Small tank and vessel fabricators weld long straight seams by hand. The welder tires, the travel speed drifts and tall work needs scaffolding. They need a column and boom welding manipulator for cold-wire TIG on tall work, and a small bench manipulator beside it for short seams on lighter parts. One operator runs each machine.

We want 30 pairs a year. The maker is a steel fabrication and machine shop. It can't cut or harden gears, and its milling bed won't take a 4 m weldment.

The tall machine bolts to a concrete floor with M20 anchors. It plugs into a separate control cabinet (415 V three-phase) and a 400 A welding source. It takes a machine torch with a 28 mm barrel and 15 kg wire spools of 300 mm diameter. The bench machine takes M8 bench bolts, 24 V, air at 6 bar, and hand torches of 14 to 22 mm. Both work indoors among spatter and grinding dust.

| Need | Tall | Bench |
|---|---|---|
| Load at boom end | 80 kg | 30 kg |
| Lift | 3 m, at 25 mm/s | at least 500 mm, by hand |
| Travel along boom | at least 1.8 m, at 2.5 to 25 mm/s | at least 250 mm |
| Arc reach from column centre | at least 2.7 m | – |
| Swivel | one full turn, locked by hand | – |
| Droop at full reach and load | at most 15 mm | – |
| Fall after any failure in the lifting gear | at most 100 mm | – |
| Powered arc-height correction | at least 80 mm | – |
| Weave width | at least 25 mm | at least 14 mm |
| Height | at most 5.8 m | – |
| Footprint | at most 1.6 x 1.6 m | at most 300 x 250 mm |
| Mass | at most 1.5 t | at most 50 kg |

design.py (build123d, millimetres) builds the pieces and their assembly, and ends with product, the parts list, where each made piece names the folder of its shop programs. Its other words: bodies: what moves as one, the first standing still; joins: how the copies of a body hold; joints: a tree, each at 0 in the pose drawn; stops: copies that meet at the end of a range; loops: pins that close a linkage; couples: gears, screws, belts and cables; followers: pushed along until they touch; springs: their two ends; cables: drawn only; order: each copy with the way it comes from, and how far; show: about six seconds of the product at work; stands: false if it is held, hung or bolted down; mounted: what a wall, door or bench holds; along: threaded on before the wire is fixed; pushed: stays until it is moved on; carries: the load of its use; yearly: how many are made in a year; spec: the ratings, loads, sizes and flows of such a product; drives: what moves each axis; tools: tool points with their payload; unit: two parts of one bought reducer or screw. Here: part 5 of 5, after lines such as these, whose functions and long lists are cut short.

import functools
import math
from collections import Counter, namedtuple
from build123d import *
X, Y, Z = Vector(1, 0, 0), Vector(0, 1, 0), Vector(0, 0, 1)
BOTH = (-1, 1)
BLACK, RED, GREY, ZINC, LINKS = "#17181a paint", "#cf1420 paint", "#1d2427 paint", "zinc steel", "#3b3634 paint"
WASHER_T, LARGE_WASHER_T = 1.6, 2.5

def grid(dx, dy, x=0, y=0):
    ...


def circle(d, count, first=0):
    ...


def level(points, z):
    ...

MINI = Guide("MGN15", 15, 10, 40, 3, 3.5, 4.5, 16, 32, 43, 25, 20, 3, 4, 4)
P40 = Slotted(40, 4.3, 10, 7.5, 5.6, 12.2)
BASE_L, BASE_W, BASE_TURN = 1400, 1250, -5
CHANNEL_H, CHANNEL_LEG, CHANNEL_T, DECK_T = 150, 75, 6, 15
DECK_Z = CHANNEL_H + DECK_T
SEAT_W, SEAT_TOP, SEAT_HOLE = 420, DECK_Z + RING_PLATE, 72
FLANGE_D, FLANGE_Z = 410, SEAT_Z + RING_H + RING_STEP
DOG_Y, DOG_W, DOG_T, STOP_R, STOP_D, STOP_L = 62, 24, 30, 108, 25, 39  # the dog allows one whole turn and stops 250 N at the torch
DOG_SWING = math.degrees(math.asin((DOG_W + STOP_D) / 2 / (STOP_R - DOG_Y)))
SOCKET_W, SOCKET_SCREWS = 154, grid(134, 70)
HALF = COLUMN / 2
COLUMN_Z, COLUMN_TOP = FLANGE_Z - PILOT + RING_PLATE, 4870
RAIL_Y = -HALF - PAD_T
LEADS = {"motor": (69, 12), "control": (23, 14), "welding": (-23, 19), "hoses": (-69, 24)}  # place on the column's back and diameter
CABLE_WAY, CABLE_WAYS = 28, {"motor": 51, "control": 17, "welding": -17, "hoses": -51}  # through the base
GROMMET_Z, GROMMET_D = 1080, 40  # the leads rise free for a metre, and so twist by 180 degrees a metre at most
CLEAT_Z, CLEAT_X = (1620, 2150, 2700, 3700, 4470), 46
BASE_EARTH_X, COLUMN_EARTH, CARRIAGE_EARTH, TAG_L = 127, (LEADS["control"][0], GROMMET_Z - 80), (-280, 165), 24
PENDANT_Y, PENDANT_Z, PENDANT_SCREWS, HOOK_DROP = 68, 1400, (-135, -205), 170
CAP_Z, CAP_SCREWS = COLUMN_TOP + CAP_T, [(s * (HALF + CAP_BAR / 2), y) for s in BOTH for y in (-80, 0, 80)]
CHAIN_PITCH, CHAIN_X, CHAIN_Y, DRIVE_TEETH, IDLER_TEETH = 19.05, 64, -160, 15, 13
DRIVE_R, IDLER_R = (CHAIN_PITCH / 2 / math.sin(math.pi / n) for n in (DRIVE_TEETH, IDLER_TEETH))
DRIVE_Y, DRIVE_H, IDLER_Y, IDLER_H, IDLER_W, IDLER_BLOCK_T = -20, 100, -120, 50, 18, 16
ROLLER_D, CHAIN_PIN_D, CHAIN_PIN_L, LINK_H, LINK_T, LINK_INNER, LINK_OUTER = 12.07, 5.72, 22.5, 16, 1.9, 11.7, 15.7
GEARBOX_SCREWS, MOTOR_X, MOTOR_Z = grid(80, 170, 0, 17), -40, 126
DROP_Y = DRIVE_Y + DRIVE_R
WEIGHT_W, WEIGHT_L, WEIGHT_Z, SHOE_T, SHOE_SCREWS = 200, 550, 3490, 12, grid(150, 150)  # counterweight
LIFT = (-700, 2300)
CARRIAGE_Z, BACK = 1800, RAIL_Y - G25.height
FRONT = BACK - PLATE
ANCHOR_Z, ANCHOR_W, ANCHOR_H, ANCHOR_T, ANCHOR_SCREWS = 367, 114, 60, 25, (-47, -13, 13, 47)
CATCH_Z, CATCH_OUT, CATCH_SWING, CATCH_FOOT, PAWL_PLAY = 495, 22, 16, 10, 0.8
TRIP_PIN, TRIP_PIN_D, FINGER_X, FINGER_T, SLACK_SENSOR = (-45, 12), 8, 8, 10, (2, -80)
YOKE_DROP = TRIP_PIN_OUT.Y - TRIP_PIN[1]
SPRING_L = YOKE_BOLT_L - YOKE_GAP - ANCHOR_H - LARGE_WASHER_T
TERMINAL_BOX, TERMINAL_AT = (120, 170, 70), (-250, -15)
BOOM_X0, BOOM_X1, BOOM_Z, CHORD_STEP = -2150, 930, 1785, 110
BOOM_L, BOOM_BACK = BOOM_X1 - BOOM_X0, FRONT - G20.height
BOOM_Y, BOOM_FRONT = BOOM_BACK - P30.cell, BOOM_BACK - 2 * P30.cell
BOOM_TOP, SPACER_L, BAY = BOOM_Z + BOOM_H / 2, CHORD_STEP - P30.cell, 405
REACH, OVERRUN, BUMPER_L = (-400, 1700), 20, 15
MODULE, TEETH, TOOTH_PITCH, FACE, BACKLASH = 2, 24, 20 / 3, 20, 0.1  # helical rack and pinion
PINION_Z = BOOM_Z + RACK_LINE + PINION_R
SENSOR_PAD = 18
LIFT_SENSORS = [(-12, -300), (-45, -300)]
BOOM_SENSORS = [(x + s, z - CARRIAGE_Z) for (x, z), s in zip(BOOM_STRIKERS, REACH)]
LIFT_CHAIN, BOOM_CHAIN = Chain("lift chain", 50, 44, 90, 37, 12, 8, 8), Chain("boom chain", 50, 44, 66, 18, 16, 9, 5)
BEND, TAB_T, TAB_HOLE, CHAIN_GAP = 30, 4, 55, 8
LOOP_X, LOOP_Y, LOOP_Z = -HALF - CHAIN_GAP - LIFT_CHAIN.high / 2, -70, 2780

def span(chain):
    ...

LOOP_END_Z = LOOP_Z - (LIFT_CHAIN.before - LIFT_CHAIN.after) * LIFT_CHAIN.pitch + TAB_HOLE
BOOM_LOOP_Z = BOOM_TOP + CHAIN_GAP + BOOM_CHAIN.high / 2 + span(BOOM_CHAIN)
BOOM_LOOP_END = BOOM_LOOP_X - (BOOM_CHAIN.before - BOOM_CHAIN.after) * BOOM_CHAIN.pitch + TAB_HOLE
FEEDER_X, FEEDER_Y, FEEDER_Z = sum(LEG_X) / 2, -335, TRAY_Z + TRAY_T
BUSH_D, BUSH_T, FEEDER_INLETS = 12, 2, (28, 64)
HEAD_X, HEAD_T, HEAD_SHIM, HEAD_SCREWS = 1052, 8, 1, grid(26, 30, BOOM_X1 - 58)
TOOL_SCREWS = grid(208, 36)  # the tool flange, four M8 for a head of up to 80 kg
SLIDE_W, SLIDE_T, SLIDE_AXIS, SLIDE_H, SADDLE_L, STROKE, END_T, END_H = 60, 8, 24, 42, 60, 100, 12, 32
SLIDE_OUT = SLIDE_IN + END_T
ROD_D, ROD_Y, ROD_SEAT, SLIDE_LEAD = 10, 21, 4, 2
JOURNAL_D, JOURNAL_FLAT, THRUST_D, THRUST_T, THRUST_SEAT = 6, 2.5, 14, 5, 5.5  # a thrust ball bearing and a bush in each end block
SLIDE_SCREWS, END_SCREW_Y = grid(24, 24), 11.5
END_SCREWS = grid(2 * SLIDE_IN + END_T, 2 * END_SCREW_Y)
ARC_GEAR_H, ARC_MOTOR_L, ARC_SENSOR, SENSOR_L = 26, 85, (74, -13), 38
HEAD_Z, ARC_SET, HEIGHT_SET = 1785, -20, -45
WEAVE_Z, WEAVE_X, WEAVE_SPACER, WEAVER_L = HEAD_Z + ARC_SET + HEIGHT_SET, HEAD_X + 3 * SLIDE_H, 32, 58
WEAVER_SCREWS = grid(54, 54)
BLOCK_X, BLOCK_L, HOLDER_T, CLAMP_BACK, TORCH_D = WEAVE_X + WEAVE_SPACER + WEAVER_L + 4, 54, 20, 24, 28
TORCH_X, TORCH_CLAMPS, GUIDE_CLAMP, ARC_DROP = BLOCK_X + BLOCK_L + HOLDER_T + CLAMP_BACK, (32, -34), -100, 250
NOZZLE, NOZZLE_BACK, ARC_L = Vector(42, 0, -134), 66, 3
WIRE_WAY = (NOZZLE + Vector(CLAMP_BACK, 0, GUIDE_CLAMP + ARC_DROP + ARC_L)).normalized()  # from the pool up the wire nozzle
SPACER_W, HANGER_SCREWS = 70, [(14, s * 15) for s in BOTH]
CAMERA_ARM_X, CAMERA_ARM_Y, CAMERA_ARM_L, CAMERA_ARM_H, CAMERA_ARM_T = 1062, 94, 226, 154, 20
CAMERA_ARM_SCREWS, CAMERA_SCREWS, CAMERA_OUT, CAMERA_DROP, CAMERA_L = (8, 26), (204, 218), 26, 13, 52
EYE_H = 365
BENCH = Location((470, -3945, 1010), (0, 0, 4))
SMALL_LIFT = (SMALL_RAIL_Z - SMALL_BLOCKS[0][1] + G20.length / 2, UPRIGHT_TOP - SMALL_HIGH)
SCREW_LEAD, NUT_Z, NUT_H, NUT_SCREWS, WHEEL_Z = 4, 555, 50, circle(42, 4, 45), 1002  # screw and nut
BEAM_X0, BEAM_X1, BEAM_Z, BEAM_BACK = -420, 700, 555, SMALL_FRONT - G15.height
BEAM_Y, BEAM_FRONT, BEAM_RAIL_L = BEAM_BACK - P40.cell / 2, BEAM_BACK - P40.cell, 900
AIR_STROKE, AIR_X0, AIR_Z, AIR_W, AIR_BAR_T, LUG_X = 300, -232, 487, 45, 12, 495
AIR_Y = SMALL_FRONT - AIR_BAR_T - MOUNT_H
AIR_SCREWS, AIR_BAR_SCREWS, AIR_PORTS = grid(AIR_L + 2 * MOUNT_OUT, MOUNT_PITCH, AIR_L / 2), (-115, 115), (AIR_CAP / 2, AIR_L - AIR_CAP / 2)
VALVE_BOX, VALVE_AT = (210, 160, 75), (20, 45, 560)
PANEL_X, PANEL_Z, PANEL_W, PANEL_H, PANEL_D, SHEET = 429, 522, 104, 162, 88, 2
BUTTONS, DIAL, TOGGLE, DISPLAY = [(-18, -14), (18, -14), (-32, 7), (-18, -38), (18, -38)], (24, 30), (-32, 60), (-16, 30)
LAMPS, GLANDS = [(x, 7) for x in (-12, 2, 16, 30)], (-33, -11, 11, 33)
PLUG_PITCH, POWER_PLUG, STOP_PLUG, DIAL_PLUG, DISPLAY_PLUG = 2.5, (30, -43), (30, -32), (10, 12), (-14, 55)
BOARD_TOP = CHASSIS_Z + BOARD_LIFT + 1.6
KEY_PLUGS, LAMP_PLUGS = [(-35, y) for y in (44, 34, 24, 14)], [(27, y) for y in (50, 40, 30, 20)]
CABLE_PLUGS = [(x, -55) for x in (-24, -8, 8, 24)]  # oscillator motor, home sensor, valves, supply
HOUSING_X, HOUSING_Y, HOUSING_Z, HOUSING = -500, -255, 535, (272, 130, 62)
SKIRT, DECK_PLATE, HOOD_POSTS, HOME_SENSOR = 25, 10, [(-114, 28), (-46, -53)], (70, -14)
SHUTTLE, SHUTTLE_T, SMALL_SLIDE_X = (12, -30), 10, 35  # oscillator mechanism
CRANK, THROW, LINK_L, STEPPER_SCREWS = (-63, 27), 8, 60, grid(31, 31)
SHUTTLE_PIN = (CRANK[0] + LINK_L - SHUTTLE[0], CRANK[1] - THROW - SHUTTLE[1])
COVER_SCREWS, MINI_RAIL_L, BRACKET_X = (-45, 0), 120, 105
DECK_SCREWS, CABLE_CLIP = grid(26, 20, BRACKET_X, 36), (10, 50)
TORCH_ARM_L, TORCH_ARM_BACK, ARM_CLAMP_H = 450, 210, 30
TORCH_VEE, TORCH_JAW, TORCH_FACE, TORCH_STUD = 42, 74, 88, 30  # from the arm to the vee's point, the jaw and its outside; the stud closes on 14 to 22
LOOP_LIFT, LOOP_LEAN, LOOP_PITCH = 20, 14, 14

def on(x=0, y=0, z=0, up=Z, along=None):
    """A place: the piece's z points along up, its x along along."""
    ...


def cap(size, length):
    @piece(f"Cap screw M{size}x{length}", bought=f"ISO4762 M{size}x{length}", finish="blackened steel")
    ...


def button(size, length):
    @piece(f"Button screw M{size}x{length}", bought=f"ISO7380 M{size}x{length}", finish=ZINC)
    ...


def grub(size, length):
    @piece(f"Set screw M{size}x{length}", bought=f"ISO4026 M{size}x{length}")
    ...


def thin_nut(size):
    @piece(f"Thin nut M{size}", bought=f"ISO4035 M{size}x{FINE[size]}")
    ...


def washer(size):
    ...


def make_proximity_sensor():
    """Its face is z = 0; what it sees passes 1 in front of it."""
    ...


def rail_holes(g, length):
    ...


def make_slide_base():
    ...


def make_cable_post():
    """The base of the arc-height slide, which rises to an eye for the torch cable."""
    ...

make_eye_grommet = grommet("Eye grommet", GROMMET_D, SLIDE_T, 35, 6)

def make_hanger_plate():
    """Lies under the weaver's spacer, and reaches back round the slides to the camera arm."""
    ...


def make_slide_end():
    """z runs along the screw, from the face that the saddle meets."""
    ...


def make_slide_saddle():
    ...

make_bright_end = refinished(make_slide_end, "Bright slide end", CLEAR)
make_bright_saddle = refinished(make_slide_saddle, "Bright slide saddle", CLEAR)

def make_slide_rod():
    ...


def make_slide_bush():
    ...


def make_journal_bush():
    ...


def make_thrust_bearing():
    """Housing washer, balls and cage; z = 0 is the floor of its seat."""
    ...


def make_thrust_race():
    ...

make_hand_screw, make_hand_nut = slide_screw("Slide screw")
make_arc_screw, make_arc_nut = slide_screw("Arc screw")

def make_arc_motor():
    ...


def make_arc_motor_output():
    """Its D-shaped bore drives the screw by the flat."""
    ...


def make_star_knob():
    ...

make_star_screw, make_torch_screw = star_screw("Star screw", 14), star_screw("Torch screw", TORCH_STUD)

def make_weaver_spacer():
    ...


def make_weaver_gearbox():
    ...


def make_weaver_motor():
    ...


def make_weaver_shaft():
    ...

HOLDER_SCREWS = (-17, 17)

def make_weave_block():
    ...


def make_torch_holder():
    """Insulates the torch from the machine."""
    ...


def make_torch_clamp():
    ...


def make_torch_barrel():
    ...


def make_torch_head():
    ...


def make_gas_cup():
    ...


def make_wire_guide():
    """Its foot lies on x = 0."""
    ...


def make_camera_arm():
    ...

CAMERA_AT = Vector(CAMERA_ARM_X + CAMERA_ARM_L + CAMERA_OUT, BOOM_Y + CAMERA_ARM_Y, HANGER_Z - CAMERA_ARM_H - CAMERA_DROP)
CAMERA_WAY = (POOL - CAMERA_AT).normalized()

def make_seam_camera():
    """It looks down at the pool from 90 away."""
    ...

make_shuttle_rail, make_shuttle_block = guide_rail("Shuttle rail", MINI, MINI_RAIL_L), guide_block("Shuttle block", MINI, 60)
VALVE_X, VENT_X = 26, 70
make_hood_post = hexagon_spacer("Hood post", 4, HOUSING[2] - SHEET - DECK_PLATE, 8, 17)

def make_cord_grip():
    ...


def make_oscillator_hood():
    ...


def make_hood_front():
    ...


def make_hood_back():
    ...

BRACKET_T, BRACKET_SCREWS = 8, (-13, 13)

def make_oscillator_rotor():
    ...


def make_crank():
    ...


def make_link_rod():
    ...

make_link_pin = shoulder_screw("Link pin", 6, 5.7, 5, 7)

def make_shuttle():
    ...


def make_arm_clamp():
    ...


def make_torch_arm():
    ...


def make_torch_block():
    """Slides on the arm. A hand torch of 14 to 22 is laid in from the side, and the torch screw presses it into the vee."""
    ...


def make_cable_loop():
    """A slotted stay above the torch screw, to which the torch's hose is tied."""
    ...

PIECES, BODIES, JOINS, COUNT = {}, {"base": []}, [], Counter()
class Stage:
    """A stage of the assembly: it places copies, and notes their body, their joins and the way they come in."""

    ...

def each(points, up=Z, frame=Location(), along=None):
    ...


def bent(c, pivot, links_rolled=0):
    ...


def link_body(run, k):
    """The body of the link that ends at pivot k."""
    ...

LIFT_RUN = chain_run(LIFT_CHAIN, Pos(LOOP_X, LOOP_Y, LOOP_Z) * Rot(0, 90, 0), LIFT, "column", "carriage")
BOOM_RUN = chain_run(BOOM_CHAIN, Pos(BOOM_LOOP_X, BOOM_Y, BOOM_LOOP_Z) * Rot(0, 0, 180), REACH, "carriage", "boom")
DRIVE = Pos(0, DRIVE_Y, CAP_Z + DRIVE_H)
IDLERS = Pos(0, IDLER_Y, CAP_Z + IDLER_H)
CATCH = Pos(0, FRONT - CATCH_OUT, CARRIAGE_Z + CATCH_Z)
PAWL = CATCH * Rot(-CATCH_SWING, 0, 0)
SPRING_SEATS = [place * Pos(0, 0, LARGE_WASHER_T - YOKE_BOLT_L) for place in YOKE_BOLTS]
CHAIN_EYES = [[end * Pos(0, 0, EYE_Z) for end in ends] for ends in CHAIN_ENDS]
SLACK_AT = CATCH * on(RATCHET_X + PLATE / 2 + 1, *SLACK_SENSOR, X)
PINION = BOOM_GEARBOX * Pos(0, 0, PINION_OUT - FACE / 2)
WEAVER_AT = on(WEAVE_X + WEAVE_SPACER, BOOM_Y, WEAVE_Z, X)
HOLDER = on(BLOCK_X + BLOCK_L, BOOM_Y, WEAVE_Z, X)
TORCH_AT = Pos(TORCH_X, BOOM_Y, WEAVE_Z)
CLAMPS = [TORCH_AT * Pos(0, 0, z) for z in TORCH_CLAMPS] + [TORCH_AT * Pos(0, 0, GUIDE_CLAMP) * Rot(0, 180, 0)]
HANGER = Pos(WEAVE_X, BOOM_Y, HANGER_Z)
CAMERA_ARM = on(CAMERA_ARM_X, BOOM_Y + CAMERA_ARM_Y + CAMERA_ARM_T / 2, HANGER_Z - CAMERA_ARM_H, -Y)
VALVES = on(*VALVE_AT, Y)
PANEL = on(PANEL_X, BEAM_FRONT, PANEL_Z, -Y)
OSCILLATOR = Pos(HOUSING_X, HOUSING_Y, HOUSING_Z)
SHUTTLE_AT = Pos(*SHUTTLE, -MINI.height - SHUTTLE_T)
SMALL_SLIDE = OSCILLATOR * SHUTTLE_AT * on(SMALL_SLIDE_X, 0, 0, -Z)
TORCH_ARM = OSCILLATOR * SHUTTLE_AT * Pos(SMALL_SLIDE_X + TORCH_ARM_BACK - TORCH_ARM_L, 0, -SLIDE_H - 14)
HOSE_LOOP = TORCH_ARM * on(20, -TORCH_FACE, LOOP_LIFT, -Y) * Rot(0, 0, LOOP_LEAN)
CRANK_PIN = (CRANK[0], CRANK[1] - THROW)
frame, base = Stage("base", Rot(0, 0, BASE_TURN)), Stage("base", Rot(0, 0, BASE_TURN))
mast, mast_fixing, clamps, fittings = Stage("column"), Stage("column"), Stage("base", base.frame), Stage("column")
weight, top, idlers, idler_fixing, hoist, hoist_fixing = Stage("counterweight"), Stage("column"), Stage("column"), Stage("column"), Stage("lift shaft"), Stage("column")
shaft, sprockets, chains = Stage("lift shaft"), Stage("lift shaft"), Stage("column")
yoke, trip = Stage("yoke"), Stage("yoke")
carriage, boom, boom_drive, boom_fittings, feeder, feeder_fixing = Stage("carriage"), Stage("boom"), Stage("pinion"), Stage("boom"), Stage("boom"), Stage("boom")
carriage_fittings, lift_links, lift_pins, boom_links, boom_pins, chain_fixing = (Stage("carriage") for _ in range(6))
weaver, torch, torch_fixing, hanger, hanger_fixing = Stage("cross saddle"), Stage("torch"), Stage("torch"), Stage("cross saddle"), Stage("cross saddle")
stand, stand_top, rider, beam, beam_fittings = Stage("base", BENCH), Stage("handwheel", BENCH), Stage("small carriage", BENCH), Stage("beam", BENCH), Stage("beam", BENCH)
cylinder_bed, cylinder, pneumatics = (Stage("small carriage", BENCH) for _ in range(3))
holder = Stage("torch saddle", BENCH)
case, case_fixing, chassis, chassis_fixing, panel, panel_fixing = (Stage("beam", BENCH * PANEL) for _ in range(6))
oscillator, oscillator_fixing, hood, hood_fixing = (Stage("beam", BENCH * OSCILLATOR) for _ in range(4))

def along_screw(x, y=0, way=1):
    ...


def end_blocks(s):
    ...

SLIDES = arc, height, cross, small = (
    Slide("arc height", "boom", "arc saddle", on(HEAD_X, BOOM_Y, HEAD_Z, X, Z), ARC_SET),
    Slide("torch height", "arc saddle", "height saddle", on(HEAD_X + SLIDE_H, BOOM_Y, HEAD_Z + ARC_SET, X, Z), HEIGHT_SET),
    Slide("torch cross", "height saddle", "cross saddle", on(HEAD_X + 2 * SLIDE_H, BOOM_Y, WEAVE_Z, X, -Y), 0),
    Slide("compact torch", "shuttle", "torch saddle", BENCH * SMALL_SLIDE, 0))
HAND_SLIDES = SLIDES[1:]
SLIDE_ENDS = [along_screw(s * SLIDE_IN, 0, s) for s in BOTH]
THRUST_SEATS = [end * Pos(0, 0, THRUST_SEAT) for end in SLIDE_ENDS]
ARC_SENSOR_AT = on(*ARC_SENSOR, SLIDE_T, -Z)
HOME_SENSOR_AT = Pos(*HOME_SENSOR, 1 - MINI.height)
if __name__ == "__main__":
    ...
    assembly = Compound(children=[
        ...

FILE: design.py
        *oscillator.put(make_oscillator_rotor, Pos(*CRANK, DECK_PLATE), body="crank", together=True),  # Oscillator rotor
        *oscillator.put(cap(3, 10), *each([(CRANK[0] + x, CRANK[1] + y, 4) for x, y in STEPPER_SCREWS], -Z)),  # Cap screw M3x10
        *oscillator.put(make_cord_grip, Pos(*CABLE_CLIP, DECK_PLATE)),  # Cord grip
        *oscillator.put(cap(4, 25), Pos(*CABLE_CLIP, DECK_PLATE + 17)),  # Cap screw M4x25
        *oscillator.put(make_hood_post, *each(level(HOOD_POSTS, DECK_PLATE))),  # Hood post
        *oscillator.put(make_crank, Pos(*CRANK, -10), way=-Z, body="crank"),  # Crank
        *oscillator.put(grub(4, 6), on(CRANK[0], CRANK[1] + 8, -5.5, Y), body="crank"),  # Set screw M4x6
        *oscillator.put(make_shuttle_rail, on(SHUTTLE[0] - MINI_RAIL_L / 2, SHUTTLE[1], 0, -Z)),  # Shuttle rail
        *oscillator.put(cap(3, 12), *each([(SHUTTLE[0] - MINI_RAIL_L / 2 + x, SHUTTLE[1], MINI.sink - MINI.rail_h) for x in rail_holes(MINI, MINI_RAIL_L)], -Z)),  # Cap screw M3x12
        *oscillator.put(make_shuttle_block, on(*SHUTTLE, 0, -Z), way=X, travel=150, body="shuttle"),  # Shuttle block
        *oscillator.put(make_shuttle, SHUTTLE_AT, way=-Z, body="shuttle"),  # Shuttle
        *oscillator.put(cap(3, 10), *each(level(grid(MINI.along, MINI.across), 3.2), -Z, SHUTTLE_AT), body="shuttle"),  # Cap screw M3x10
        *oscillator.put(make_link_rod, Pos(CRANK_PIN[0] + LINK_L / 2, CRANK_PIN[1], -15.5), way=Y, body="link rod"),  # Link rod
        *oscillator.put(make_link_pin, on(*CRANK_PIN, -10, -Z), body="crank"),  # Link pin
        *oscillator.put(make_link_pin, SHUTTLE_AT * Pos(*SHUTTLE_PIN, SHUTTLE_T), body="shuttle"),  # Link pin
        *oscillator.put(make_proximity_sensor, HOME_SENSOR_AT),  # Proximity sensor
        *oscillator.put(thin_nut(8), Pos(*HOME_SENSOR, DECK_PLATE)),  # Thin nut M8
        *oscillator_fixing.put(cap(5, 16), *each(level(DECK_SCREWS, -BRACKET_T), -Z)),  # Cap screw M5x16
        *hood.put(make_oscillator_hood, Rot(0, 0, 90)),  # Oscillator hood
        *hood.put(make_hood_front, on(0, SHEET - HOUSING[1] / 2, 0, -Y), weld="Oscillator hood-1"),  # Hood front
        *hood.put(make_hood_back, on(0, HOUSING[1] / 2 - SHEET, 0, Y, -X), weld="Oscillator hood-1"),  # Hood back
        *hood_fixing.put(button(4, 8), *[on(s * HOUSING[0] / 2, y, DECK_PLATE / 2, X * s) for s in BOTH for y in COVER_SCREWS], *each(level(HOOD_POSTS, HOUSING[2]))),  # Button screw M4x8

        *arc.bed.put(make_cable_post),  # Cable post
        *arc.bed.put(make_eye_grommet, Pos(EYE_H, 0, SLIDE_T), snap="Cable post-1"),  # Eye grommet
        *arc.bed.put(button(8, 16), *each(level(TOOL_SCREWS, SLIDE_T))),  # Button screw M8x16
        *arc.bed.put(make_proximity_sensor, ARC_SENSOR_AT, travel=40),  # Proximity sensor
        *arc.bed.put(thin_nut(8), on(*ARC_SENSOR, 0, -Z), travel=40),  # Thin nut M8
        *hanger.put(make_camera_arm, CAMERA_ARM),  # Camera arm
        *hanger.put(make_seam_camera, Pos(CAMERA_AT), way=-Z),  # Seam camera
        *hanger.put(cap(4, 25), *each([(x, 18, CAMERA_ARM_T / 2) for x in CAMERA_SCREWS], Y, CAMERA_ARM)),  # Cap screw M4x25
        *hanger.put(make_hanger_plate, HANGER),  # Hanger plate
        *hanger.put(cap(5, 16), *each([(x, CAMERA_ARM_H + SLIDE_T, CAMERA_ARM_T / 2) for x in CAMERA_ARM_SCREWS], Y, CAMERA_ARM)),  # Cap screw M5x16
        *hanger_fixing.put(cap(5, 16), *each(level(HANGER_SCREWS, 0), -Z, HANGER)),  # Cap screw M5x16
        *[c for s in HAND_SLIDES for c in s.bed.put(make_slide_base)],  # Slide base
        *[c for s in HAND_SLIDES for c in s.bed.put(cap(5, 10), *each(level(SLIDE_SCREWS, SLIDE_T - 5)))],  # Cap screw M5x10
        *arc.saddle.put(make_bright_saddle, along_screw(arc.at)),  # Bright slide saddle
        *[c for s in HAND_SLIDES for c in s.saddle.put(make_slide_saddle, along_screw(s.at))],  # Slide saddle
        *[c for k, s in enumerate(SLIDES) for c in s.saddle.put(make_slide_bush, *[along_screw(s.at + e * SADDLE_L / 2, u * ROD_Y, e) for e in BOTH for u in BOTH], press=f"Slide saddle-{k}" if k else "Bright slide saddle-1")],  # Slide bush
        *arc.saddle.put(make_arc_nut, along_screw(arc.at), travel=200),  # Arc screw nut
        *arc.saddle.put(make_arc_screw, along_screw(0), body=arc.screw, together=True),  # Arc screw
        *[c for s in HAND_SLIDES for c in s.saddle.put(make_hand_nut, along_screw(s.at), travel=200)],  # Slide screw nut
        *[c for s in HAND_SLIDES for c in s.saddle.put(make_hand_screw, along_screw(0), body=s.screw, together=True)],  # Slide screw
        *[c for s in SLIDES for c in s.saddle.put(grub(5, 10), Pos(s.at, 0, SLIDE_AXIS + 17))],  # Set screw M5x10
        *[c for s in SLIDES for c in s.rods.put(make_slide_rod, *[along_screw(0, u * ROD_Y) for u in BOTH], travel=220)],  # Slide rod
        *[c for s in SLIDES for c in s.rods.put(make_thrust_race, THRUST_SEATS[0], body=s.screw)],  # Thrust bearing race
        *[c for s in SLIDES for c in s.rods.put(make_thrust_bearing, THRUST_SEATS[0], together=True)],  # Thrust bearing
        *[c for s in SLIDES for c in s.rods.put(make_thrust_race, THRUST_SEATS[1], body=s.screw)],  # Thrust bearing race
        *[c for s in SLIDES for c in s.rods.put(make_thrust_bearing, THRUST_SEATS[1], together=True)],  # Thrust bearing
        *[c for stage, end in zip(arc.blocks, SLIDE_ENDS) for c in stage.put(make_bright_end, end)],  # Bright slide end
        *[c for s in HAND_SLIDES for stage, end in zip(s.blocks, SLIDE_ENDS) for c in stage.put(make_slide_end, end)],  # Slide end
        *[c for s in SLIDES for stage, end, name in zip(s.blocks, SLIDE_ENDS, end_blocks(s)) for c in stage.put(make_journal_bush, end * Pos(0, 0, END_T), press=name)],  # Journal bush
        *arc.ends.put(make_arc_motor, along_screw(SLIDE_OUT)),  # Arc motor
        *arc.ends.put(make_arc_motor_output, along_screw(SLIDE_OUT), body=arc.screw, together=True),  # Arc motor output
        *arc.ends.put(cap(4, 35), *[along_screw(SLIDE_OUT + ARC_GEAR_H - 7, u * ROD_Y) for u in BOTH]),  # Cap screw M4x35
        *[c for s in SLIDES for c in s.ends.put(cap(4, 16), *[along_screw(e * SLIDE_OUT, u * ROD_Y, e) for e in BOTH[:1 if s is arc else 2] for u in BOTH])],  # Cap screw M4x16

        *[c for s in HAND_SLIDES for c in s.ends.put(make_star_knob, along_screw(SLIDE_OUT + 0.5), body=s.screw)],  # Star knob
        *[c for s in HAND_SLIDES for c in s.ends.put(grub(4, 6), on(SLIDE_OUT + 10.5, JOURNAL_FLAT + 6, SLIDE_AXIS, Y), body=s.screw)],  # Set screw M4x6
        *[c for s in SLIDES for c in s.fixing.put(cap(4, 35), *each(level(END_SCREWS, SLIDE_T + END_H - 4)))],  # Cap screw M4x35

        *weaver.put(make_weaver_spacer, on(WEAVE_X, BOOM_Y, WEAVE_Z, X)),  # Weaver spacer
        *weaver.put(cap(5, 30), *each(level(SLIDE_SCREWS, -9), Z, WEAVER_AT)),  # Cap screw M5x30
        *weaver.put(make_weaver_gearbox, WEAVER_AT),  # Weaver gearbox
        *weaver.put(make_weaver_motor, WEAVER_AT, together=True),  # Weaver motor
        *weaver.put(make_weaver_shaft, WEAVER_AT, body="torch", together=True),  # Weaver shaft
        *weaver.put(cap(5, 60), *each(level(WEAVER_SCREWS, WEAVER_L - 7), Z, WEAVER_AT)),  # Cap screw M5x60
        *weaver.put(make_weave_block, on(BLOCK_X, BOOM_Y, WEAVE_Z, X), body="torch"),  # Weave block
        *weaver.put(grub(6, 12), *[on(BLOCK_X + x, BOOM_Y - 18, WEAVE_Z, -Y) for x in (12, 30)], body="torch"),  # Set screw M6x12
        *torch.put(make_torch_holder, HOLDER),  # Torch holder
        *torch.put(make_torch_clamp, *CLAMPS[:2], way=X, clamp="Torch barrel-1"),  # Torch clamp
        *torch.put(cap(4, 16), *each([(s * 11, y, 10) for s in BOTH for y in TORCH_CLAMPS], -Z, HOLDER)),  # Cap screw M4x16
        *torch_fixing.put(washer(6), *each([(0, y, HOLDER_T - 10) for y in HOLDER_SCREWS], Z, HOLDER)),  # Washer M6
        *torch_fixing.put(cap(6, 20), *each([(0, y, HOLDER_T - 10 + WASHER_T) for y in HOLDER_SCREWS], Z, HOLDER)),  # Cap screw M6x20
        *torch_fixing.put(make_torch_barrel, TORCH_AT, travel=320),  # Torch barrel
        *torch_fixing.put(make_torch_head, TORCH_AT, together=True),  # Torch head
        *torch_fixing.put(make_gas_cup, TORCH_AT, together=True),  # Gas cup
        *torch_fixing.put(make_torch_clamp, CLAMPS[2], way=-Z, travel=180, clamp="Torch barrel-1"),  # Torch clamp
        *torch_fixing.put(cap(4, 16), *[place * on(23.5, -9, 0, -Y) for place in CLAMPS]),  # Cap screw M4x16
        *torch_fixing.put(make_wire_guide, TORCH_AT * Pos(CLAMP_BACK, 0, GUIDE_CLAMP), way=X),  # Wire guide
        *torch_fixing.put(cap(4, 12), *each([(CLAMP_BACK + 6, s * 11, GUIDE_CLAMP) for s in BOTH], X, TORCH_AT)),  # Cap screw M4x12
        *holder.put(make_arm_clamp, SMALL_SLIDE * Pos(0, 0, SLIDE_H)),  # Arm clamp
        *holder.put(cap(5, 30), *each(level(SLIDE_SCREWS, SLIDE_H + ARM_CLAMP_H - 7), Z, SMALL_SLIDE)),  # Cap screw M5x30
        *holder.put(make_torch_arm, TORCH_ARM * Rot(180, 0, 0), way=-X, travel=300),  # Torch arm
        *holder.put(make_torch_block, TORCH_ARM * Pos(20, 0, 0), way=-X),  # Torch block
        *holder.put(grub(6, 10), *[TORCH_ARM * on(x, 0, -15, -Z) for x in (20, TORCH_ARM_L - TORCH_ARM_BACK)]),  # Set screw M6x10
        *holder.put(make_cable_loop, HOSE_LOOP),  # Cable loop
        *holder.put(button(4, 10), *each(level(circle(LOOP_PITCH, 2), 3), Z, HOSE_LOOP)),  # Button screw M4x10
        *holder.put(make_torch_screw, TORCH_ARM * on(20, -TORCH_FACE - 4, 0, -Y)),  # Torch screw
        *holder.put(make_star_screw, TORCH_ARM * on(TORCH_ARM_L, 0, 0, X)),  # Star screw
    ])


# ---------------------------------------------------------------- cables

def laid(body, radius, *corners, frame=Location()):
    """Points and directions of a cable that runs straight between rounded corners."""
    at = [(frame * Pos(*c)).position for c in corners]
    ways = [(b - a).normalized() for a, b in zip(at, at[1:])]
    points = [(at[0], ways[0])]
    for k in range(1, len(at) - 1):
        room = min((at[k] - at[k - 1]).length * (0.95 if k == 1 else 0.49), (at[k + 1] - at[k]).length * (0.95 if k == len(at) - 2 else 0.49))
        cut = min(radius * math.tan(math.radians(ways[k - 1].get_angle(ways[k])) / 2), room)
        points += [(at[k] - ways[k - 1] * cut, ways[k - 1]), (at[k] + ways[k] * cut, ways[k])]
    return [[body, list(p), list(w)] for p, w in points + [(at[-1], ways[-1])]]


def hung(body, *points, frame=Location()):
    """Points of a cable that hangs in a smooth curve."""
    at = [(frame * Pos(*p)).position for p in points]
    return [[body, list(p), list((at[min(k + 1, len(at) - 1)] - at[max(k - 1, 0)]).normalized())] for k, p in enumerate(at)]


def carried(run, side, up=0):
    """Through the middle of each link of an energy chain."""
    return [[link_body(run, k + 1), list((p * Pos(run.chain.pitch / 2, side, up)).position), list(Plane(p).x_dir)] for k, p in enumerate(run.places[:-1])]


def cable(d, finish, *runs):
    return {"d": d, "finish": finish, "through": [point for run in runs for point in run]}


def over(centre, radius, x, *angles, body="column"):
    """Round a sprocket; angles count from the column's face up and back."""
    return [[body, list(centre.position + Vector(x, -radius * math.cos(a), radius * math.sin(a))), [0, math.sin(a), math.cos(a)]] for a in map(math.radians, angles)]


def panel_leads(at, depth, plug, count):
    """From the back of a part in the panel to its plug on the board."""
    return [cable(1.2, RUBBER if k else "red plastic", hung("beam", (x, at[1], PANEL_D - depth), (x, at[1], PANEL_D - depth - 4), frame=BENCH * PANEL)[:1],
                  hung("beam", (pin, plug[1], BOARD_TOP + 10), (pin, plug[1], BOARD_TOP), frame=BENCH * PANEL))
            for k in range(count) for x, pin in [(at[0] + 2 * k - count + 1, plug[0] + k * PLUG_PITCH)]]


def risen(name, x, y):
    """From the base socket, through the slewing ring and a grommet, onto the column's back."""
    at, way = LEADS[name][0], CABLE_WAYS[name]
    return (laid("base", 70, (way, BASE_W / 2, CHANNEL_H / 2), (way, y, CHANNEL_H / 2), (x, y, DECK_Z), frame=base.frame)
            + laid("column", 75, (x, y, COLUMN_Z + 20), (at, y, GROMMET_Z), (at, HALF + 95, GROMMET_Z), (at, HALF + 95, GROMMET_Z + 180), (at, HALF + 15, GROMMET_Z + 380), (at, HALF + 15, CLEAT_Z[0])))


def hank(turns, drop, width):
    """The pendant's spare lead, hung in loops over the holster's hook."""
    top = PENDANT_Z - HOOK_DROP + 15
    loop = [((0, 0), (-1, 0)), ((-width / 2, -0.12 * drop), (0, -1)), ((-width / 2, -0.88 * drop), (0, -1)), ((0, -drop), (1, 0)), ((width / 2, -0.88 * drop), (0, 1)), ((width / 2, -0.12 * drop), (0, 1))]
    return [["column", [-HALF - 10 - k, PENDANT_Y + y, top + z], [0, *way]] for k, ((y, z), way) in enumerate(loop * turns)]


def to_camera(k):
    """Down behind the slides with slack for their strokes, and along the arm into the camera's back."""
    back, y = CAMERA_AT - CAMERA_WAY * CAMERA_L / 2 + CAMERA_WAY.cross(Z).cross(CAMERA_WAY).normalized() * 5 * k, BOOM_Y + CAMERA_ARM_Y + 32 + 5 * k
    return (hung("boom", (1000, BOOM_Y + 50 + 5 * k, BOOM_TOP + 26), (1030, y, BOOM_TOP), (1030, y + 90, 1780))
            + hung("cross saddle", (1045, y + 70, 1610), (1075, y, 1545), (1140, y - 10, 1532 + 3 * k), (1230, y + 20, 1532 + 4 * k), tuple(back - CAMERA_WAY * 22), tuple(back)))


HOOK_Z, WEIGHT_HOOK_Z = (eyes[0].position.Z + CHAIN_PITCH for eyes in CHAIN_EYES)
PLATE_ROWS = [s * CHAIN_X + u * (LINK_INNER / 2 + 2 * LINK_T) for s in BOTH for u in BOTH]
BEHIND, (MOTOR_LEAD, CONTROL_LEAD, WELDING_LEAD, HOSE_LEAD) = HALF + 15, (x for x, _ in LEADS.values())
ARC_SOCKET = (HEAD_X + SLIDE_AXIS, BOOM_Y + ARC_MOTOR_L, HEAD_Z + SLIDE_OUT + ARC_GEAR_H / 2)
RISER_X, BOX_X, BOX_Z, BOX_Y = LOOP_X - span(LIFT_CHAIN), TERMINAL_AT[0], CARRIAGE_Z + TERMINAL_AT[1], BACK + 20
RUBBER, SLEEVE, TUBE, EARTH = "black rubber", "#e9e2d3 plastic", "#2a94d0 plastic", "#8fb32a plastic"
PORT_Z = AIR_Z - AIR_W / 2 - 20
VALVE_Y, VALVE_TOP, VALVE_LOW = VALVE_AT[1] + 40, VALVE_AT[2] + 34, VALVE_AT[2] - 58
# Torch cable and wire conduit slide in the post's eye; their sideways bow before and after it is the slack for the slides and the weave
TORCH_BEND, TORCH_SOCKET_Z, TORCH_EYE_Z, CONDUIT_DROP = 95, FEEDER_Z + 135, HEAD_Z + EYE_H + 2, 16
TORCH_WAY = [(FEEDER_X + 231, FEEDER_Y, TORCH_SOCKET_Z), (FEEDER_X + 260, FEEDER_Y, TORCH_SOCKET_Z), (880, FEEDER_Y - 55, TORCH_SOCKET_Z - 10),
             *[(HEAD_X + SLIDE_T / 2 + s * 36, BOOM_Y + s * 8, TORCH_EYE_Z) for s in BOTH]]

# Tall machine; its cabinet stands apart and feeds the base socket. The emergency stops of pendant and cabinet open one safety relay
#   415 V, 3 A, behind the safety relay's contactor:
#     inverter 1, 0.8 A, torque limit 150% > motor cable 7 x 1.5 > lift motor 0.25 kW
#     brake relay of inverter 1 and rectifier, 0.15 A > two cores of the same cable > spring-applied brake
#     inverter 2, 0.4 A, torque limit 150%, vector control on the encoder from 1 to 25 mm/s > control cable > terminal box > boom motor 0.09 kW
#   24 V, 5 A for the head, behind the safety relay > control cable > terminal box > head leads: arc-height motor 1 A (H-bridge), weaver 2.8 A (stepper driver)
#   24 V, 2 A for signals only > pendant; > control cable > terminal box > four limit switches (inverter inputs), slack-chain sensor (bars lowering),
#     the boom motor's encoder and fan; > head leads: arc-height encoder and home sensor, the weaver's absolute encoder, camera
#   protective earth: socket > base and column; a core of each motor cable > its motor; a core of the control cable > carriage
#   welding source, enabled by the safety relay: 400 A > welding cable 95 mm2; 42 V, gas and water > hose pack; > feeder > torch, wire conduit and camera jacket
# Compact machine
#   24 V, 2 A > power switch > stop button > fuse > board: stepper driver 1.2 A > oscillator; home sensor; 5 V > panel;
#     two transistors > the air valve's coils, 0.13 A each; the rail itself > vent valve 0.13 A
#   air, 6 bar > regulator > 5/3 valve > vent valve > two 8 mm tubes > cylinder; stop or a power cut shuts off the air and vents both ends
CABLES = [
    # the falls of the two roller chains: a row of link plates each side of the teeth, and the rollers between them
    *[cable(8, LINKS, [["yoke", [x, CHAIN_Y, HOOK_Z + 8], [0, 0, 1]], ["column", [x, CHAIN_Y, CAP_Z], [0, 0, 1]]], over(IDLERS, IDLER_R, x, -4)) for x in PLATE_ROWS],
    *[cable(8, LINKS, over(DRIVE, DRIVE_R, x, 172), [["column", [x, DROP_Y, CAP_Z + 80], [0, 0, -1]], ["counterweight", [x, DROP_Y, WEIGHT_HOOK_Z + 8], [0, 0, -1]]]) for x in PLATE_ROWS],
    *[cable(12, "blackened steel", [["carriage", [x, CHAIN_Y, HOOK_Z + 3], [0, 0, 1]], ["column", [x, CHAIN_Y, CAP_Z], [0, 0, 1]]], over(IDLERS, IDLER_R, x, -180 / IDLER_TEETH, body=f"{side} idler"))
      for side, x in (("left", -CHAIN_X), ("right", CHAIN_X))],
    *[cable(12, "blackened steel", over(DRIVE, DRIVE_R, x, 180 + 90 / DRIVE_TEETH, body="lift shaft"), [["column", [x, DROP_Y, CAP_Z + 45], [0, 0, -1]], ["counterweight", [x, DROP_Y, WEIGHT_HOOK_Z + 3], [0, 0, -1]]])
      for x in (-CHAIN_X, CHAIN_X)],
    # lift motor and brake
    cable(12, RUBBER, risen("motor", 20, 3), laid("column", 50, (MOTOR_LEAD, BEHIND, CLEAT_Z[-1]), (MOTOR_LEAD, BEHIND, 4720), (MOTOR_LEAD, 200, 4840), (MOTOR_LEAD, 200, 4960), (-120, 200, 4960), (-120, 200, CAP_Z + DRIVE_H + MOTOR_Z - 40))),
    # control cable to the terminal box
    cable(14, RUBBER, risen("control", 7, -7), laid("column", 50, (CONTROL_LEAD, BEHIND, CLEAT_Z[2]), (CONTROL_LEAD, BEHIND, 3020), (LOOP_X + 12, BEHIND, 3020), (LOOP_X + 12, LOOP_Y - 24, 2990), (LOOP_X, LOOP_Y - 24, LOOP_Z + 70)),
          carried(LIFT_RUN, -24), laid("carriage", 50, (RISER_X, LOOP_Y - 24, LOOP_END_Z), (RISER_X, LOOP_Y - 24, LOOP_END_Z + 22), (BOX_X - 30, BACK + 47, BOX_Z - 122), (BOX_X - 30, BACK + 47, BOX_Z - 24))),
    # protective earth of base, column and carriage, so that no bearing carries it
    cable(5, EARTH, laid("base", 0, (SOCKET_W / 2 - 6, BASE_W / 2 + 9, CHANNEL_H / 2), (BASE_EARTH_X - TAG_L, BASE_W / 2 + 3, CHANNEL_H / 2), frame=base.frame)),
    cable(5, EARTH, laid("base", 25, (CABLE_WAYS["control"], BASE_W / 2, 65), (CABLE_WAYS["control"], 20, 65), (13, 20, DECK_Z), frame=base.frame),
          laid("column", 15, (13, 20, COLUMN_Z + 20), (13, 20, GROMMET_Z - 70), (CONTROL_LEAD, 90, GROMMET_Z - 10), (CONTROL_LEAD, HALF + 30, GROMMET_Z - 10), (CONTROL_LEAD, HALF + 3, COLUMN_EARTH[1] + TAG_L))),
    cable(5, EARTH, laid("carriage", 15, (BOX_X - 30, BOX_Y, BOX_Z + 24), (BOX_X - 30, BOX_Y, BOX_Z + 115), (BOX_X - 30, BACK + 3, CARRIAGE_Z + CARRIAGE_EARTH[1] - TAG_L))),
    # hose pack and welding cable to the feeder
    *[cable(LEADS[name][1], SLEEVE, risen(name, *rise), laid("column", 75, (x, BEHIND, CLEAT_Z[2]), (x, BEHIND, turn - 120), (LOOP_X + 6, BEHIND + 12, turn), (LOOP_X + 6, LOOP_Y + u, turn), (LOOP_X, LOOP_Y + u, LOOP_Z + 50)),
            carried(LIFT_RUN, u), laid("carriage", 75, (RISER_X, LOOP_Y + u, LOOP_END_Z), (RISER_X, LOOP_Y + u, 1700), (-200, u - 80, 1900), (-200 - v, u - 106, 2105), (-330 - 2 * v, BOOM_Y + v, BOOM_LOOP_Z + 10), (-430, BOOM_Y + v, BOOM_LOOP_Z + 2)),
            carried(BOOM_RUN, -v), laid("boom", 75, (BOOM_LOOP_END, BOOM_Y + v, BOOM_TOP + 28), (-440, BOOM_Y + v, BOOM_TOP + 16), (160, BOOM_Y + v, BOOM_TOP + 16), (215, FEEDER_Y + y, FEEDER_Z + 18), (FEEDER_X - 225, FEEDER_Y + y, FEEDER_Z + 18)))
      for name, rise, x, turn, u, v, y in (("hoses", (-18, -6), HOSE_LEAD, 2920, 19, -13.5, FEEDER_INLETS[0]), ("welding", (-4, 13), WELDING_LEAD, 2960, -5, 9, FEEDER_INLETS[1]))],
    # boom motor, and its encoder and fan
    cable(9, RUBBER, laid("carriage", 30, (BOX_X + 30, BOX_Y, BOX_Z + 24), (BOX_X + 30, BOX_Y, 1940), (BOX_X + 30, BACK + 6, 2010), (140, BACK + 6, 2010), (330, -30, 2010), (330, -30, PINION_Z - 10))),
    cable(5, RUBBER, laid("carriage", 30, (BOX_X + 2, BOX_Y, BOX_Z + 24), (BOX_X + 2, BOX_Y, 1950), (BOX_X + 2, BACK + 6, 2022), (140, BACK + 6, 2022), (450, BACK + 74, 2022), (450, BACK + 74, PINION_Z + 6))),
    # slack-chain sensor
    cable(3.5, RUBBER, hung("carriage", (0, 0, SENSOR_L), (0, 0, SENSOR_L + 5), frame=SLACK_AT)[:1],
          laid("carriage", 15, (110, FRONT - 16, 2218), (165, FRONT - 8, 2222), (165, BACK + 12, 2222), (165, BACK + 6, 2034), (BOX_X - 2.8, BACK + 6, 2034), (BOX_X - 2.8, BOX_Y, 1950), (BOX_X - 2.8, BOX_Y, BOX_Z + 24))),
    # lift and boom limit switches
    *[cable(4, RUBBER, laid("carriage", 15, (BOX_X + u, BOX_Y, BOX_Z - 24), (BOX_X + u, BOX_Y, 1672), (-190, BACK + 6, 1570 + 4 * u), (x, BACK + 6, 1570 + 4 * u), (x, BACK + SENSOR_PAD + 6, CARRIAGE_Z + z + 20))) for (x, z), u in zip(LIFT_SENSORS, (2.2, -2.2))],
    *[cable(4, RUBBER, laid("carriage", 12, (BOX_X + 30 + u, BOX_Y, BOX_Z - 24), (BOX_X + 30 + u, BOX_Y, 1662 + 3 * u), (-150, BACK + 6, 1662 + 3 * u), (-75, BACK + 6, CARRIAGE_Z + z), (-75, FRONT - 7, CARRIAGE_Z + z), (x - math.copysign(20, x), FRONT - 7, CARRIAGE_Z + z)))
      for (x, z), u in zip(BOOM_SENSORS, (2.2, -2.2))],
    # pendant, with enough spare lead to be carried to the head
    cable(5, RUBBER, laid("base", 40, (CABLE_WAYS["control"], BASE_W / 2, 85), (CABLE_WAYS["control"], -21, 85), (2, -21, DECK_Z), frame=base.frame),
          laid("column", 30, (2, -21, COLUMN_Z + 20), (CONTROL_LEAD, -21, GROMMET_Z + 10), (CONTROL_LEAD, HALF + 40, GROMMET_Z + 10), (-30, HALF + 14, GROMMET_Z + 70), (-HALF - 10, HALF + 14, GROMMET_Z + 110), (-HALF - 10, HALF - 20, GROMMET_Z + 140)),
          hank(5, 560, 76), laid("column", 16, (-HALF - 40, PENDANT_Y + 38, PENDANT_Z - 175), (-HALF - 36, PENDANT_Y + 34, PENDANT_Z - 146), (-HALF - 24, PENDANT_Y, PENDANT_Z - 136), (-HALF - 24, PENDANT_Y, PENDANT_Z - 112))),
    # head leads: arc-height motor, weaver, camera
    *[cable(4.5, RUBBER, laid("carriage", 25, (BOX_X + u, BACK + 48 - abs(u), BOX_Z + 24), (BOX_X + u, BACK + 48 - abs(u), 2075 + 2 * u), (-350, BOOM_Y + 22, BOOM_LOOP_Z + 1.7 * u), (-430, BOOM_Y + 22, BOOM_LOOP_Z + 1.7 * u)), carried(BOOM_RUN, -22, 1.7 * u),
            laid("boom", 25, (BOOM_LOOP_END, BOOM_Y + 22, BOOM_TOP + 28 - 1.7 * u), (-440, BOOM_Y + 22, BOOM_TOP + 8 - 1.7 * u), (570, BOOM_Y + 22, BOOM_TOP + 8 - 1.7 * u)), *rest) for u, rest in (
        (2.8, [laid("boom", 15, (780, BOOM_Y + 22, BOOM_TOP + 3), (835, BOOM_Y + 36, BOOM_TOP + 4), (1030, BOOM_Y + 40, BOOM_TOP + 4), (1040, ARC_SOCKET[1] + 25, ARC_SOCKET[2]), (ARC_SOCKET[0], ARC_SOCKET[1] + 25, ARC_SOCKET[2]), ARC_SOCKET)]),
        (-2.8, [hung("boom", (605, -275, 1926), (640, -305, 1870), (760, -300, 1715), (880, -300, 1660), (1010, -305, 1740)), laid("height saddle", 0, (1110, -320, 1783), (1135, -320, 1785)), hung("cross saddle", (1210, -315, 1780), (1240, BOOM_Y - 29, 1790))]),
        (0, [hung("boom", (780, BOOM_Y + 22, BOOM_TOP + 8), (850, BOOM_Y + 36, BOOM_TOP + 12)), to_camera(0)]))],
    # the arc-height slide's home sensor, to the motor's socket
    cable(3.5, RUBBER, laid("boom", 11, (0, 0, SENSOR_L), (0, 0, SENSOR_L + 12), (0, 30, SENSOR_L + 12), (ARC_SOCKET[2] - HEAD_Z - ARC_SENSOR[0], 62, 20), (ARC_SOCKET[2] - HEAD_Z - ARC_SENSOR[0], 62, -4.5), frame=arc.place * ARC_SENSOR_AT)),
    # cooling water from the feeder's front to the camera and back
    *[cable(4, colour, hung("boom", (FEEDER_X + 205, FEEDER_Y + 70, FEEDER_Z + 100 + 10 * k), (750, FEEDER_Y + 75, FEEDER_Z + 105 + 14 * k), (790 + 12 * k, BOOM_Y + 10, FEEDER_Z + 40), (800 + 6 * k, BOOM_Y + 30 + 5 * k, BOOM_TOP + 36), (860, BOOM_Y + 42 + 5 * k, BOOM_TOP + 16)), to_camera(k))
      for k, colour in zip(BOTH, (TUBE, RUBBER))],
    # water and power hoses that pass the feeder to its front
    *[cable(10, colour, hung("boom", (60, -278, 1930), (130, -310, 1985 - v), (120, -345, 1925 - v), (260, -345, 1890 - v), (440, -345, 1800 - 2 * v), (600, -345, 1870 - v), (715, -345, 1910 - v), (758, FEEDER_Y + y, 1970), (738, FEEDER_Y + y, FEEDER_Z + 58), (FEEDER_X + 221, FEEDER_Y + y, FEEDER_Z + 60)))
      for colour, y, v in (("#c8202c plastic", -50, 0), (TUBE, 0, 11), ("#c8202c plastic", 50, 22))],
    # torch cable and wire conduit
    cable(26, "#3a3430 plastic", laid("boom", TORCH_BEND, *TORCH_WAY, (1120, BOOM_Y + 32, TORCH_EYE_Z - 22)),
          laid("torch", TORCH_BEND, (-40, 18, 195), (0, 0, 162), (0, 0, 112), frame=TORCH_AT)),
    cable(6, TUBE, laid("boom", TORCH_BEND, *TORCH_WAY, (1115, BOOM_Y + 30, TORCH_EYE_Z - 27), frame=Pos(0, 0, -CONDUIT_DROP)),
          hung("torch", (1265, BOOM_Y + 45, 1955), (1375, BOOM_Y + 30, 1845), (1520, BOOM_Y, 1745), (1578, BOOM_Y, 1620), (1545, BOOM_Y, 1525), tuple(Vector(TORCH_X + CLAMP_BACK, BOOM_Y, WEAVE_Z + GUIDE_CLAMP) + NOZZLE + WIRE_WAY * NOZZLE_BACK))),
    # compact machine: air to the two ends of the cylinder
    *[cable(8, TUBE, laid("small carriage", 25, (x, VALVE_Y, VALVE_TOP), (x, VALVE_Y, 715 - x / 2), (150, 190 - 1.5 * x, 715 - x / 2), (160, 150 - 1.4 * x, 560), frame=BENCH), hung("small carriage", *way, frame=BENCH),
            laid("small carriage", 30, (AIR_X0 + port + 50, AIR_Y - 5, low), (AIR_X0 + port, AIR_Y, low + 8), (AIR_X0 + port, AIR_Y, PORT_Z), frame=BENCH))
      for x, port, low, way in ((80, AIR_PORTS[0], 402, [(240, -40, 420), (320, -150, 372), (150, -150, 402), (0, -140, 402)]), (100, AIR_PORTS[1], 405, [(235, -45, 432), (310, -140, 380), (250, -140, 392)]))],
    # air supply, which lies loose on the bench and follows the lift; from the regulator to the air valve, and on to the vent valve
    cable(8, TUBE, laid("base", 40, (-50, 190, 5), (-50, 130, 5), (-50, 120, 140), frame=BENCH), laid("small carriage", 0, (-50, VALVE_Y, 450), (-50, VALVE_Y, VALVE_AT[2] - 26), frame=BENCH)),
    cable(8, TUBE, laid("small carriage", 0, (-49, 0, 20), (VALVE_X - 12, 0, 20), frame=BENCH * VALVES)),
    *[cable(8, TUBE, laid("small carriage", 0, (VALVE_X + 12, s * 9, 20), (VENT_X - 18, s * 9, 20), frame=BENCH * VALVES)) for s in BOTH],
    # the valve cable's cores, from the vent valve's plug to the air valve's two coils
    *[cable(3, RUBBER, laid("small carriage", 9, (VENT_X, 43 + 5 * s, 47), (VENT_X, 43 + 5 * s, 60), (VALVE_X, s * 46, 60), (VALVE_X, s * 46, 47), frame=BENCH * VALVES)) for s in BOTH],
    # the controller's panel
    *[lead for at, plug in zip([*BUTTONS, TOGGLE], [*KEY_PLUGS, STOP_PLUG, POWER_PLUG]) for lead in panel_leads(at, 18, plug, 2)],
    *[lead for at, plug in zip(LAMPS, LAMP_PLUGS) for lead in panel_leads(at, 10, plug, 2)],
    *panel_leads(DIAL, 18, DIAL_PLUG, 3), *panel_leads(DISPLAY, 12, DISPLAY_PLUG, 4),
    # oscillator motor, home sensor, valves and 24 V supply
    *[cable(d, RUBBER, laid("beam", 15, (*plug, BOARD_TOP), (x, plug[1], 56), (x, -PANEL_H / 2 - 22, 56), frame=BENCH * PANEL), *rest) for d, plug, x, rest in zip((5, 3.5, 5, 5), CABLE_PLUGS, GLANDS, (
        [hung("beam", (352, -195, 388), (160, -162, 410), (-160, -160, 410), (-420, -165, 425), frame=BENCH), laid("beam", 15, (20, 95, -10), (0, 95, 20), (0, CRANK[1], 20), (CRANK[0] + 27, CRANK[1], 20), frame=BENCH * OSCILLATOR)],
        [hung("beam", (360, -195, 383), (160, -162, 405.5), (-160, -160, 405.5), (-416, -165, 421), frame=BENCH),
         laid("beam", 11, (30, 95, -10), (20, 95, 20), (20, 25, 20), (HOME_SENSOR[0] - 25, HOME_SENSOR[1], 42), (*HOME_SENSOR, 42), (*HOME_SENSOR, 1 - MINI.height + SENSOR_L), frame=BENCH * OSCILLATOR)],
        [hung("small carriage", (330, -110, 375), (180, 60, 400), frame=BENCH), laid("small carriage", 0, (100, VALVE_Y, 455), (100, VALVE_Y, VALVE_LOW), frame=BENCH)],
        [hung("small carriage", (335, -105, 368), (170, 75, 385), (40, 100, 370), frame=BENCH), laid("base", 40, (-35, 120, 140), (-35, 130, 4), (-35, 190, 4), frame=BENCH)]))],
]


# ---------------------------------------------------------------- joints and motion

def joint(name, kind, fixed, moves, stage, at, axis, span=None, **more):
    return {"name": name, "type": kind, "on": fixed, "moves": moves, "at": stage.point(*at), "axis": stage.way(axis), **({"range": list(span)} if span else {}), **more}


def chain_joints(run):
    return [joint(f"{run.chain.name} {k}", "hinge", link_body(run, k), link_body(run, k + 1), Stage("", run.places[k]), (0, 0, 0), Y, (-3 - bent(run.chain, k), BEND + 3 - bent(run.chain, k)), limp=True)
            for k in run.hinges[:-1]]


def rolled(run, links):
    """The angles of an energy chain's joints when its bend has rolled on by so many links."""
    c = run.chain
    return {f"{c.name} {k}": bent(c, k, links) - bent(c, k) for k in range(c.before - c.working, c.before + 6)}


def travel(up, out):
    return {"lift": 2 * LIFT_CHAIN.pitch * up, "reach": 2 * BOOM_CHAIN.pitch * out, **rolled(LIFT_RUN, up), **rolled(BOOM_RUN, out)}


def slide_range(s):
    return [-STROKE / 2 - s.at, STROKE / 2 - s.at]


def screw_and_nut(s):
    name, k = ("Arc screw", 1) if s is arc else ("Slide screw", SLIDES.index(s))
    return [f"{name}-{k}", f"{name} nut-{k}"]


def slide_joint(s):
    """Its trapezoidal screw locks itself."""
    return joint(s.name, "slide", s.fixed, s.moving, s.bed, (s.at, 0, SLIDE_AXIS), X, slide_range(s), holds_by=screw_and_nut(s))


# Joins that the fitting above doesn't name: all are MAG fillet welds
JOINS += [[f"Column gusset-{k}", "Column flange-1", "weld"] for k in range(1, 9)]
JOINS += [[f"Foot gusset-{k}", "Front channel-1" if k < 5 else "Rear channel-1", "weld"] for k in range(1, 9)]
JOINS += [[f"Side channel-{k}", f"{side} channel-1", "weld"] for k in (1, 2) for side in ("Front", "Rear")]

product = {
    "name": "Column and boom welding manipulators, tall and compact",
    "yearly": 30,
    "pieces": PIECES,
    "bodies": BODIES,
    "joins": JOINS,

    "joints": [
        joint("swivel", "hinge", "base", "column", mast, (0, 0, FLANGE_Z - 23), Z, (-180, 180), holds_by=["Swivel clamp-1", "Column flange-1"]),
        joint("lift", "slide", "column", "carriage", mast, (0, RAIL_Y, CARRIAGE_Z), Z, LIFT),
        joint("reach", "slide", "carriage", "boom", mast, (0, BOOM_BACK, BOOM_Z), X, REACH),
        *map(slide_joint, (arc, height, cross)),
        joint("weave", "hinge", "cross saddle", "torch", mast, (BLOCK_X - 30, BOOM_Y, WEAVE_Z), X, (-15, 15)),
        joint("compact lift", "slide", "base", "small carriage", stand, (0, -P40.cell, NUT_Z), Z, SMALL_LIFT),
        joint("air slide", "slide", "small carriage", "beam", stand, (0, BEAM_BACK, BEAM_Z), X, (-AIR_STROKE, 0)),
        joint("oscillator crank", "hinge", "beam", "crank", oscillator, (*CRANK, 0), Z),
        joint("compact weave", "slide", "beam", "shuttle", oscillator, (*SHUTTLE, -10), X, (-THROW - 1, THROW + 1)),
        slide_joint(small),
        joint("link rod", "hinge", "crank", "link rod", oscillator, (*CRANK_PIN, -13), Z),
        joint("handwheel", "hinge", "base", "handwheel", stand, (0, 0, WHEEL_Z), -Z, [360 * v / SCREW_LEAD for v in SMALL_LIFT], holds_by=["Lift screw-1", "Lift nut-1"]),
        *[joint(s.screw, "hinge", s.fixed, s.screw, s.bed, (0, 0, SLIDE_AXIS), -X) for s in SLIDES],
        joint("stop dog", "hinge", "base", "stop dog", base, (0, DOG_Y, SEAT_TOP), Z, (-DOG_SWING, DOG_SWING)),
        joint("lift shaft", "hinge", "column", "lift shaft", mast, DRIVE.position, -X),
        *[joint(f"{side} idler", "hinge", "column", f"{side} idler", mast, IDLERS.position + X * s * CHAIN_X, -X) for side, s in zip(("left", "right"), BOTH)],
        joint("counterweight", "slide", "column", "counterweight", mast, (0, 0, WEIGHT_Z), -Z, LIFT),
        joint("chain yoke", "slide", "carriage", "yoke", mast, (0, CHAIN_Y, CARRIAGE_Z + ANCHOR_Z), -Z, (0, YOKE_DROP), holds_by="load"),
        joint("catch", "hinge", "carriage", "pawl", mast, CATCH.position, X, (0, CATCH_SWING)),
        joint("pinion", "hinge", "carriage", "pinion", mast, PINION.position, -Y),
        *chain_joints(LIFT_RUN), *chain_joints(BOOM_RUN),
    ],
    "loops": [
        {"between": ["yoke", "pawl"], "type": "slot", "at": list((PAWL * Pos(FINGER_X + FINGER_T / 2, *TRIP_PIN)).position), "axis": [1, 0, 0], "along": [0, 1, 0]},
        {"between": ["link rod", "shuttle"], "at": oscillator.point(CRANK_PIN[0] + LINK_L, CRANK_PIN[1], -13), "axis": [0, 0, 1]},
        *[{"between": [link_body(r, r.hinges[-1]), r.moving], "at": list(r.places[r.hinges[-1]].position), "axis": [0, 1, 0]} for r in (LIFT_RUN, BOOM_RUN)],
    ],
    "couples": [
        # the lift shaft drives both idlers by the roller chains, whose falls carry the carriage and the counterweight
        {"follows": "left idler", "drive": "lift", "ratio": 360 / IDLER_TEETH / CHAIN_PITCH, "cable": True},
        {"follows": "lift shaft", "drive": "left idler", "ratio": IDLER_TEETH / DRIVE_TEETH, "between": ["Drive sprocket-1", "Idler sprocket-1"], "belt": "Roller chain-1"},
        {"follows": "right idler", "drive": "lift shaft", "ratio": DRIVE_TEETH / IDLER_TEETH, "between": ["Idler sprocket-2", "Drive sprocket-2"], "belt": "Roller chain-2"},
        {"follows": "counterweight", "drive": "lift shaft", "ratio": DRIVE_TEETH * CHAIN_PITCH / 360, "cable": True},
        {"follows": "pinion", "drive": "reach", "ratio": 360 / TEETH / TOOTH_PITCH, "between": ["Boom pinion-1", "Boom rack-1"]},
        *[{"follows": s.screw, "drive": s.name, "ratio": 360 / SLIDE_LEAD, "between": screw_and_nut(s), "unit": True} for s in SLIDES],
        {"follows": "compact lift", "drive": "handwheel", "ratio": SCREW_LEAD / 360, "between": ["Lift nut-1", "Lift screw-1"], "unit": True},
    ],
    "springs": [{"copy": f"Trip spring-{k}", "from": ["yoke", list(seat.position)], "to": ["carriage", list(seat.position + Z * SPRING_L)]} for k, seat in enumerate(SPRING_SEATS, 1)],
    "followers": [{"joint": "stop dog", "between": ["Stop dog-1", "Stop peg-3"], "pushed": True}],
    "stops": [
        *[{"joint": "swivel", "at": a, "between": ["Stop dog-1", f"Stop peg-{k}"]} for k, a in enumerate((180, -180), 1)],
        {"joint": "chain yoke", "at": 0, "between": ["Stop sleeve-1", "Anchor bar-1"]},
        {"joint": "chain yoke", "at": YOKE_DROP, "between": ["Chain yoke-1", "Anchor bar-1"]},
        {"joint": "catch", "at": CATCH_SWING, "between": ["Catch pawl-1", "Catch bracket-1"]},
        {"joint": "compact lift", "at": SMALL_LIFT[0], "between": ["Guide block 20-5", "Socket cheek-1"]},
        {"joint": "compact lift", "at": SMALL_LIFT[1], "between": ["Small carriage-1", "Top plate-1"]},
        *[{"joint": s.name, "at": at, "between": [f"Slide saddle-{k}", end]} for k, s in enumerate(HAND_SLIDES, 1) for end, at in zip(end_blocks(s), slide_range(s))],
    ],
    "drives": [
        {"joint": "lift", "by": ["Lift gearbox-1", "Lift worm wheel-1"], "rated": 5000, "peak": 7500, "speed": 25, "brake": True},  # 230 N m on the sprockets
        {"joint": "reach", "by": ["Boom gearmotor-1", "Boom output shaft-1"], "rated": 2000, "peak": 3000, "speed": 25},  # 51 N m on the pinion
        {"joint": "arc height", "by": ["Arc motor-1", "Arc motor output-1"], "rated": 400, "peak": 700, "speed": 8},
        {"joint": "weave", "by": ["Weaver gearbox-1", "Weaver shaft-1"], "rated": 12, "peak": 18, "speed": 60},
        {"joint": "air slide", "by": ["Air cylinder-1", "Piston rod-1"], "rated": 415, "peak": 480, "speed": 150},
        {"joint": "oscillator crank", "by": ["Oscillator motor-1", "Oscillator rotor-1"], "rated": 0.3, "peak": 0.45, "speed": 720},
    ],
    "tools": [
        {"on": "Head bracket-1", "at": [HEAD_X, BOOM_Y, BOOM_Z], "payload_kg": 80},
        {"on": "Gas cup-1", "at": [TORCH_X, BOOM_Y, WEAVE_Z - ARC_DROP], "payload_kg": 0},
        {"on": "Beam-1", "at": stand.point(BEAM_X0, BEAM_Y, BEAM_Z), "payload_kg": 30},
    ],
    "carries": [{"on": ["Head bracket-1"], "newtons": 785}, {"on": ["Beam-1"], "newtons": 295}],
    "cables": CABLES,
    "order": [
        *frame.steps, *base.steps, *mast.group("mast", Z, 200), *mast_fixing.steps, *clamps.steps, *fittings.steps,
        *carriage.group("carriage", Z, 3600, yoke.group("yoke", Z, 120), trip.steps),
        # the counterweight is let down onto its rest, and its chains are pinned through the upper hand hole
        *weight.group("counterweight", Z, 1800), *top.steps,
        *hoist.steps, *hoist_fixing.steps, *shaft.group("drive shaft", X, 280), *sprockets.steps, *idlers.group("idlers", -Y, 120), *idler_fixing.steps, *chains.steps,
        *boom.group("boom", X, 2600), boom_drive.group("boom drive", Y, 0)[0], {"put": ["@boom drive"], "path": [[0, 0, 6], [0, 60, 0], [300, 0, 0]]},
        *carriage_fittings.steps, *boom_fittings.steps, *feeder.group("feeder", -Y, 250), *feeder_fixing.steps,
        *lift_links.steps, *lift_pins.steps, *boom_links.steps, *boom_pins.steps, *chain_fixing.steps,
        *arc.order(), *height.order(), *cross.order(), *weaver.steps, *torch.group("torch holder", X, 80), *torch_fixing.steps,
        *hanger.group("camera", -Z, 260), *hanger_fixing.steps,
        *stand.steps, *rider.group("small carriage", Z, 1000), *stand_top.steps, *beam.group("beam", -X, 900),
        *cylinder_bed.steps, *cylinder.group("cylinder", -Y, 120), *pneumatics.steps, *beam_fittings.steps,
        *case.group("controller case", Z, 80), *case_fixing.steps, *chassis.group("board", Z, 140), *chassis_fixing.steps, *panel.group("panel", Z, 80), *panel_fixing.steps,
        *oscillator.group("oscillator", Z, 120), *oscillator_fixing.steps, *hood.group("hood", Z, 120), *hood_fixing.steps, *small.order(), *holder.steps,
    ],
    "show": [
        *[{"move": {**travel(k, max(k - 4, 0)), "swivel": 3 * k, "handwheel": 1260 * k, "air slide": -AIR_STROKE * k / 8}, "seconds": 0.3, "steady": True} for k in range(1, 9)],
        {"move": {arc.name: -20, height.name: 30, cross.name: 25, small.name: -20}, "seconds": 0.8},
        *[{"move": {**travel(8, k), "weave": 12 * (-1) ** k, "oscillator crank": 216 * (k - 4)}, "seconds": 0.45, "steady": True} for k in range(5, 10)],
        {"move": {arc.name: 50, "weave": 0, "swivel": -25, "air slide": 0}, "seconds": 1.5},
    ],
    "stands": False,
    "mounted": [*[f"Foot pad-{k}" for k in range(1, 5)], "Sole plate-1"],
    "spec": {"grams": 1214000, "volts": 415, "watts": 700},  # the tall machine's supply; the compact one takes 24 V and air
}
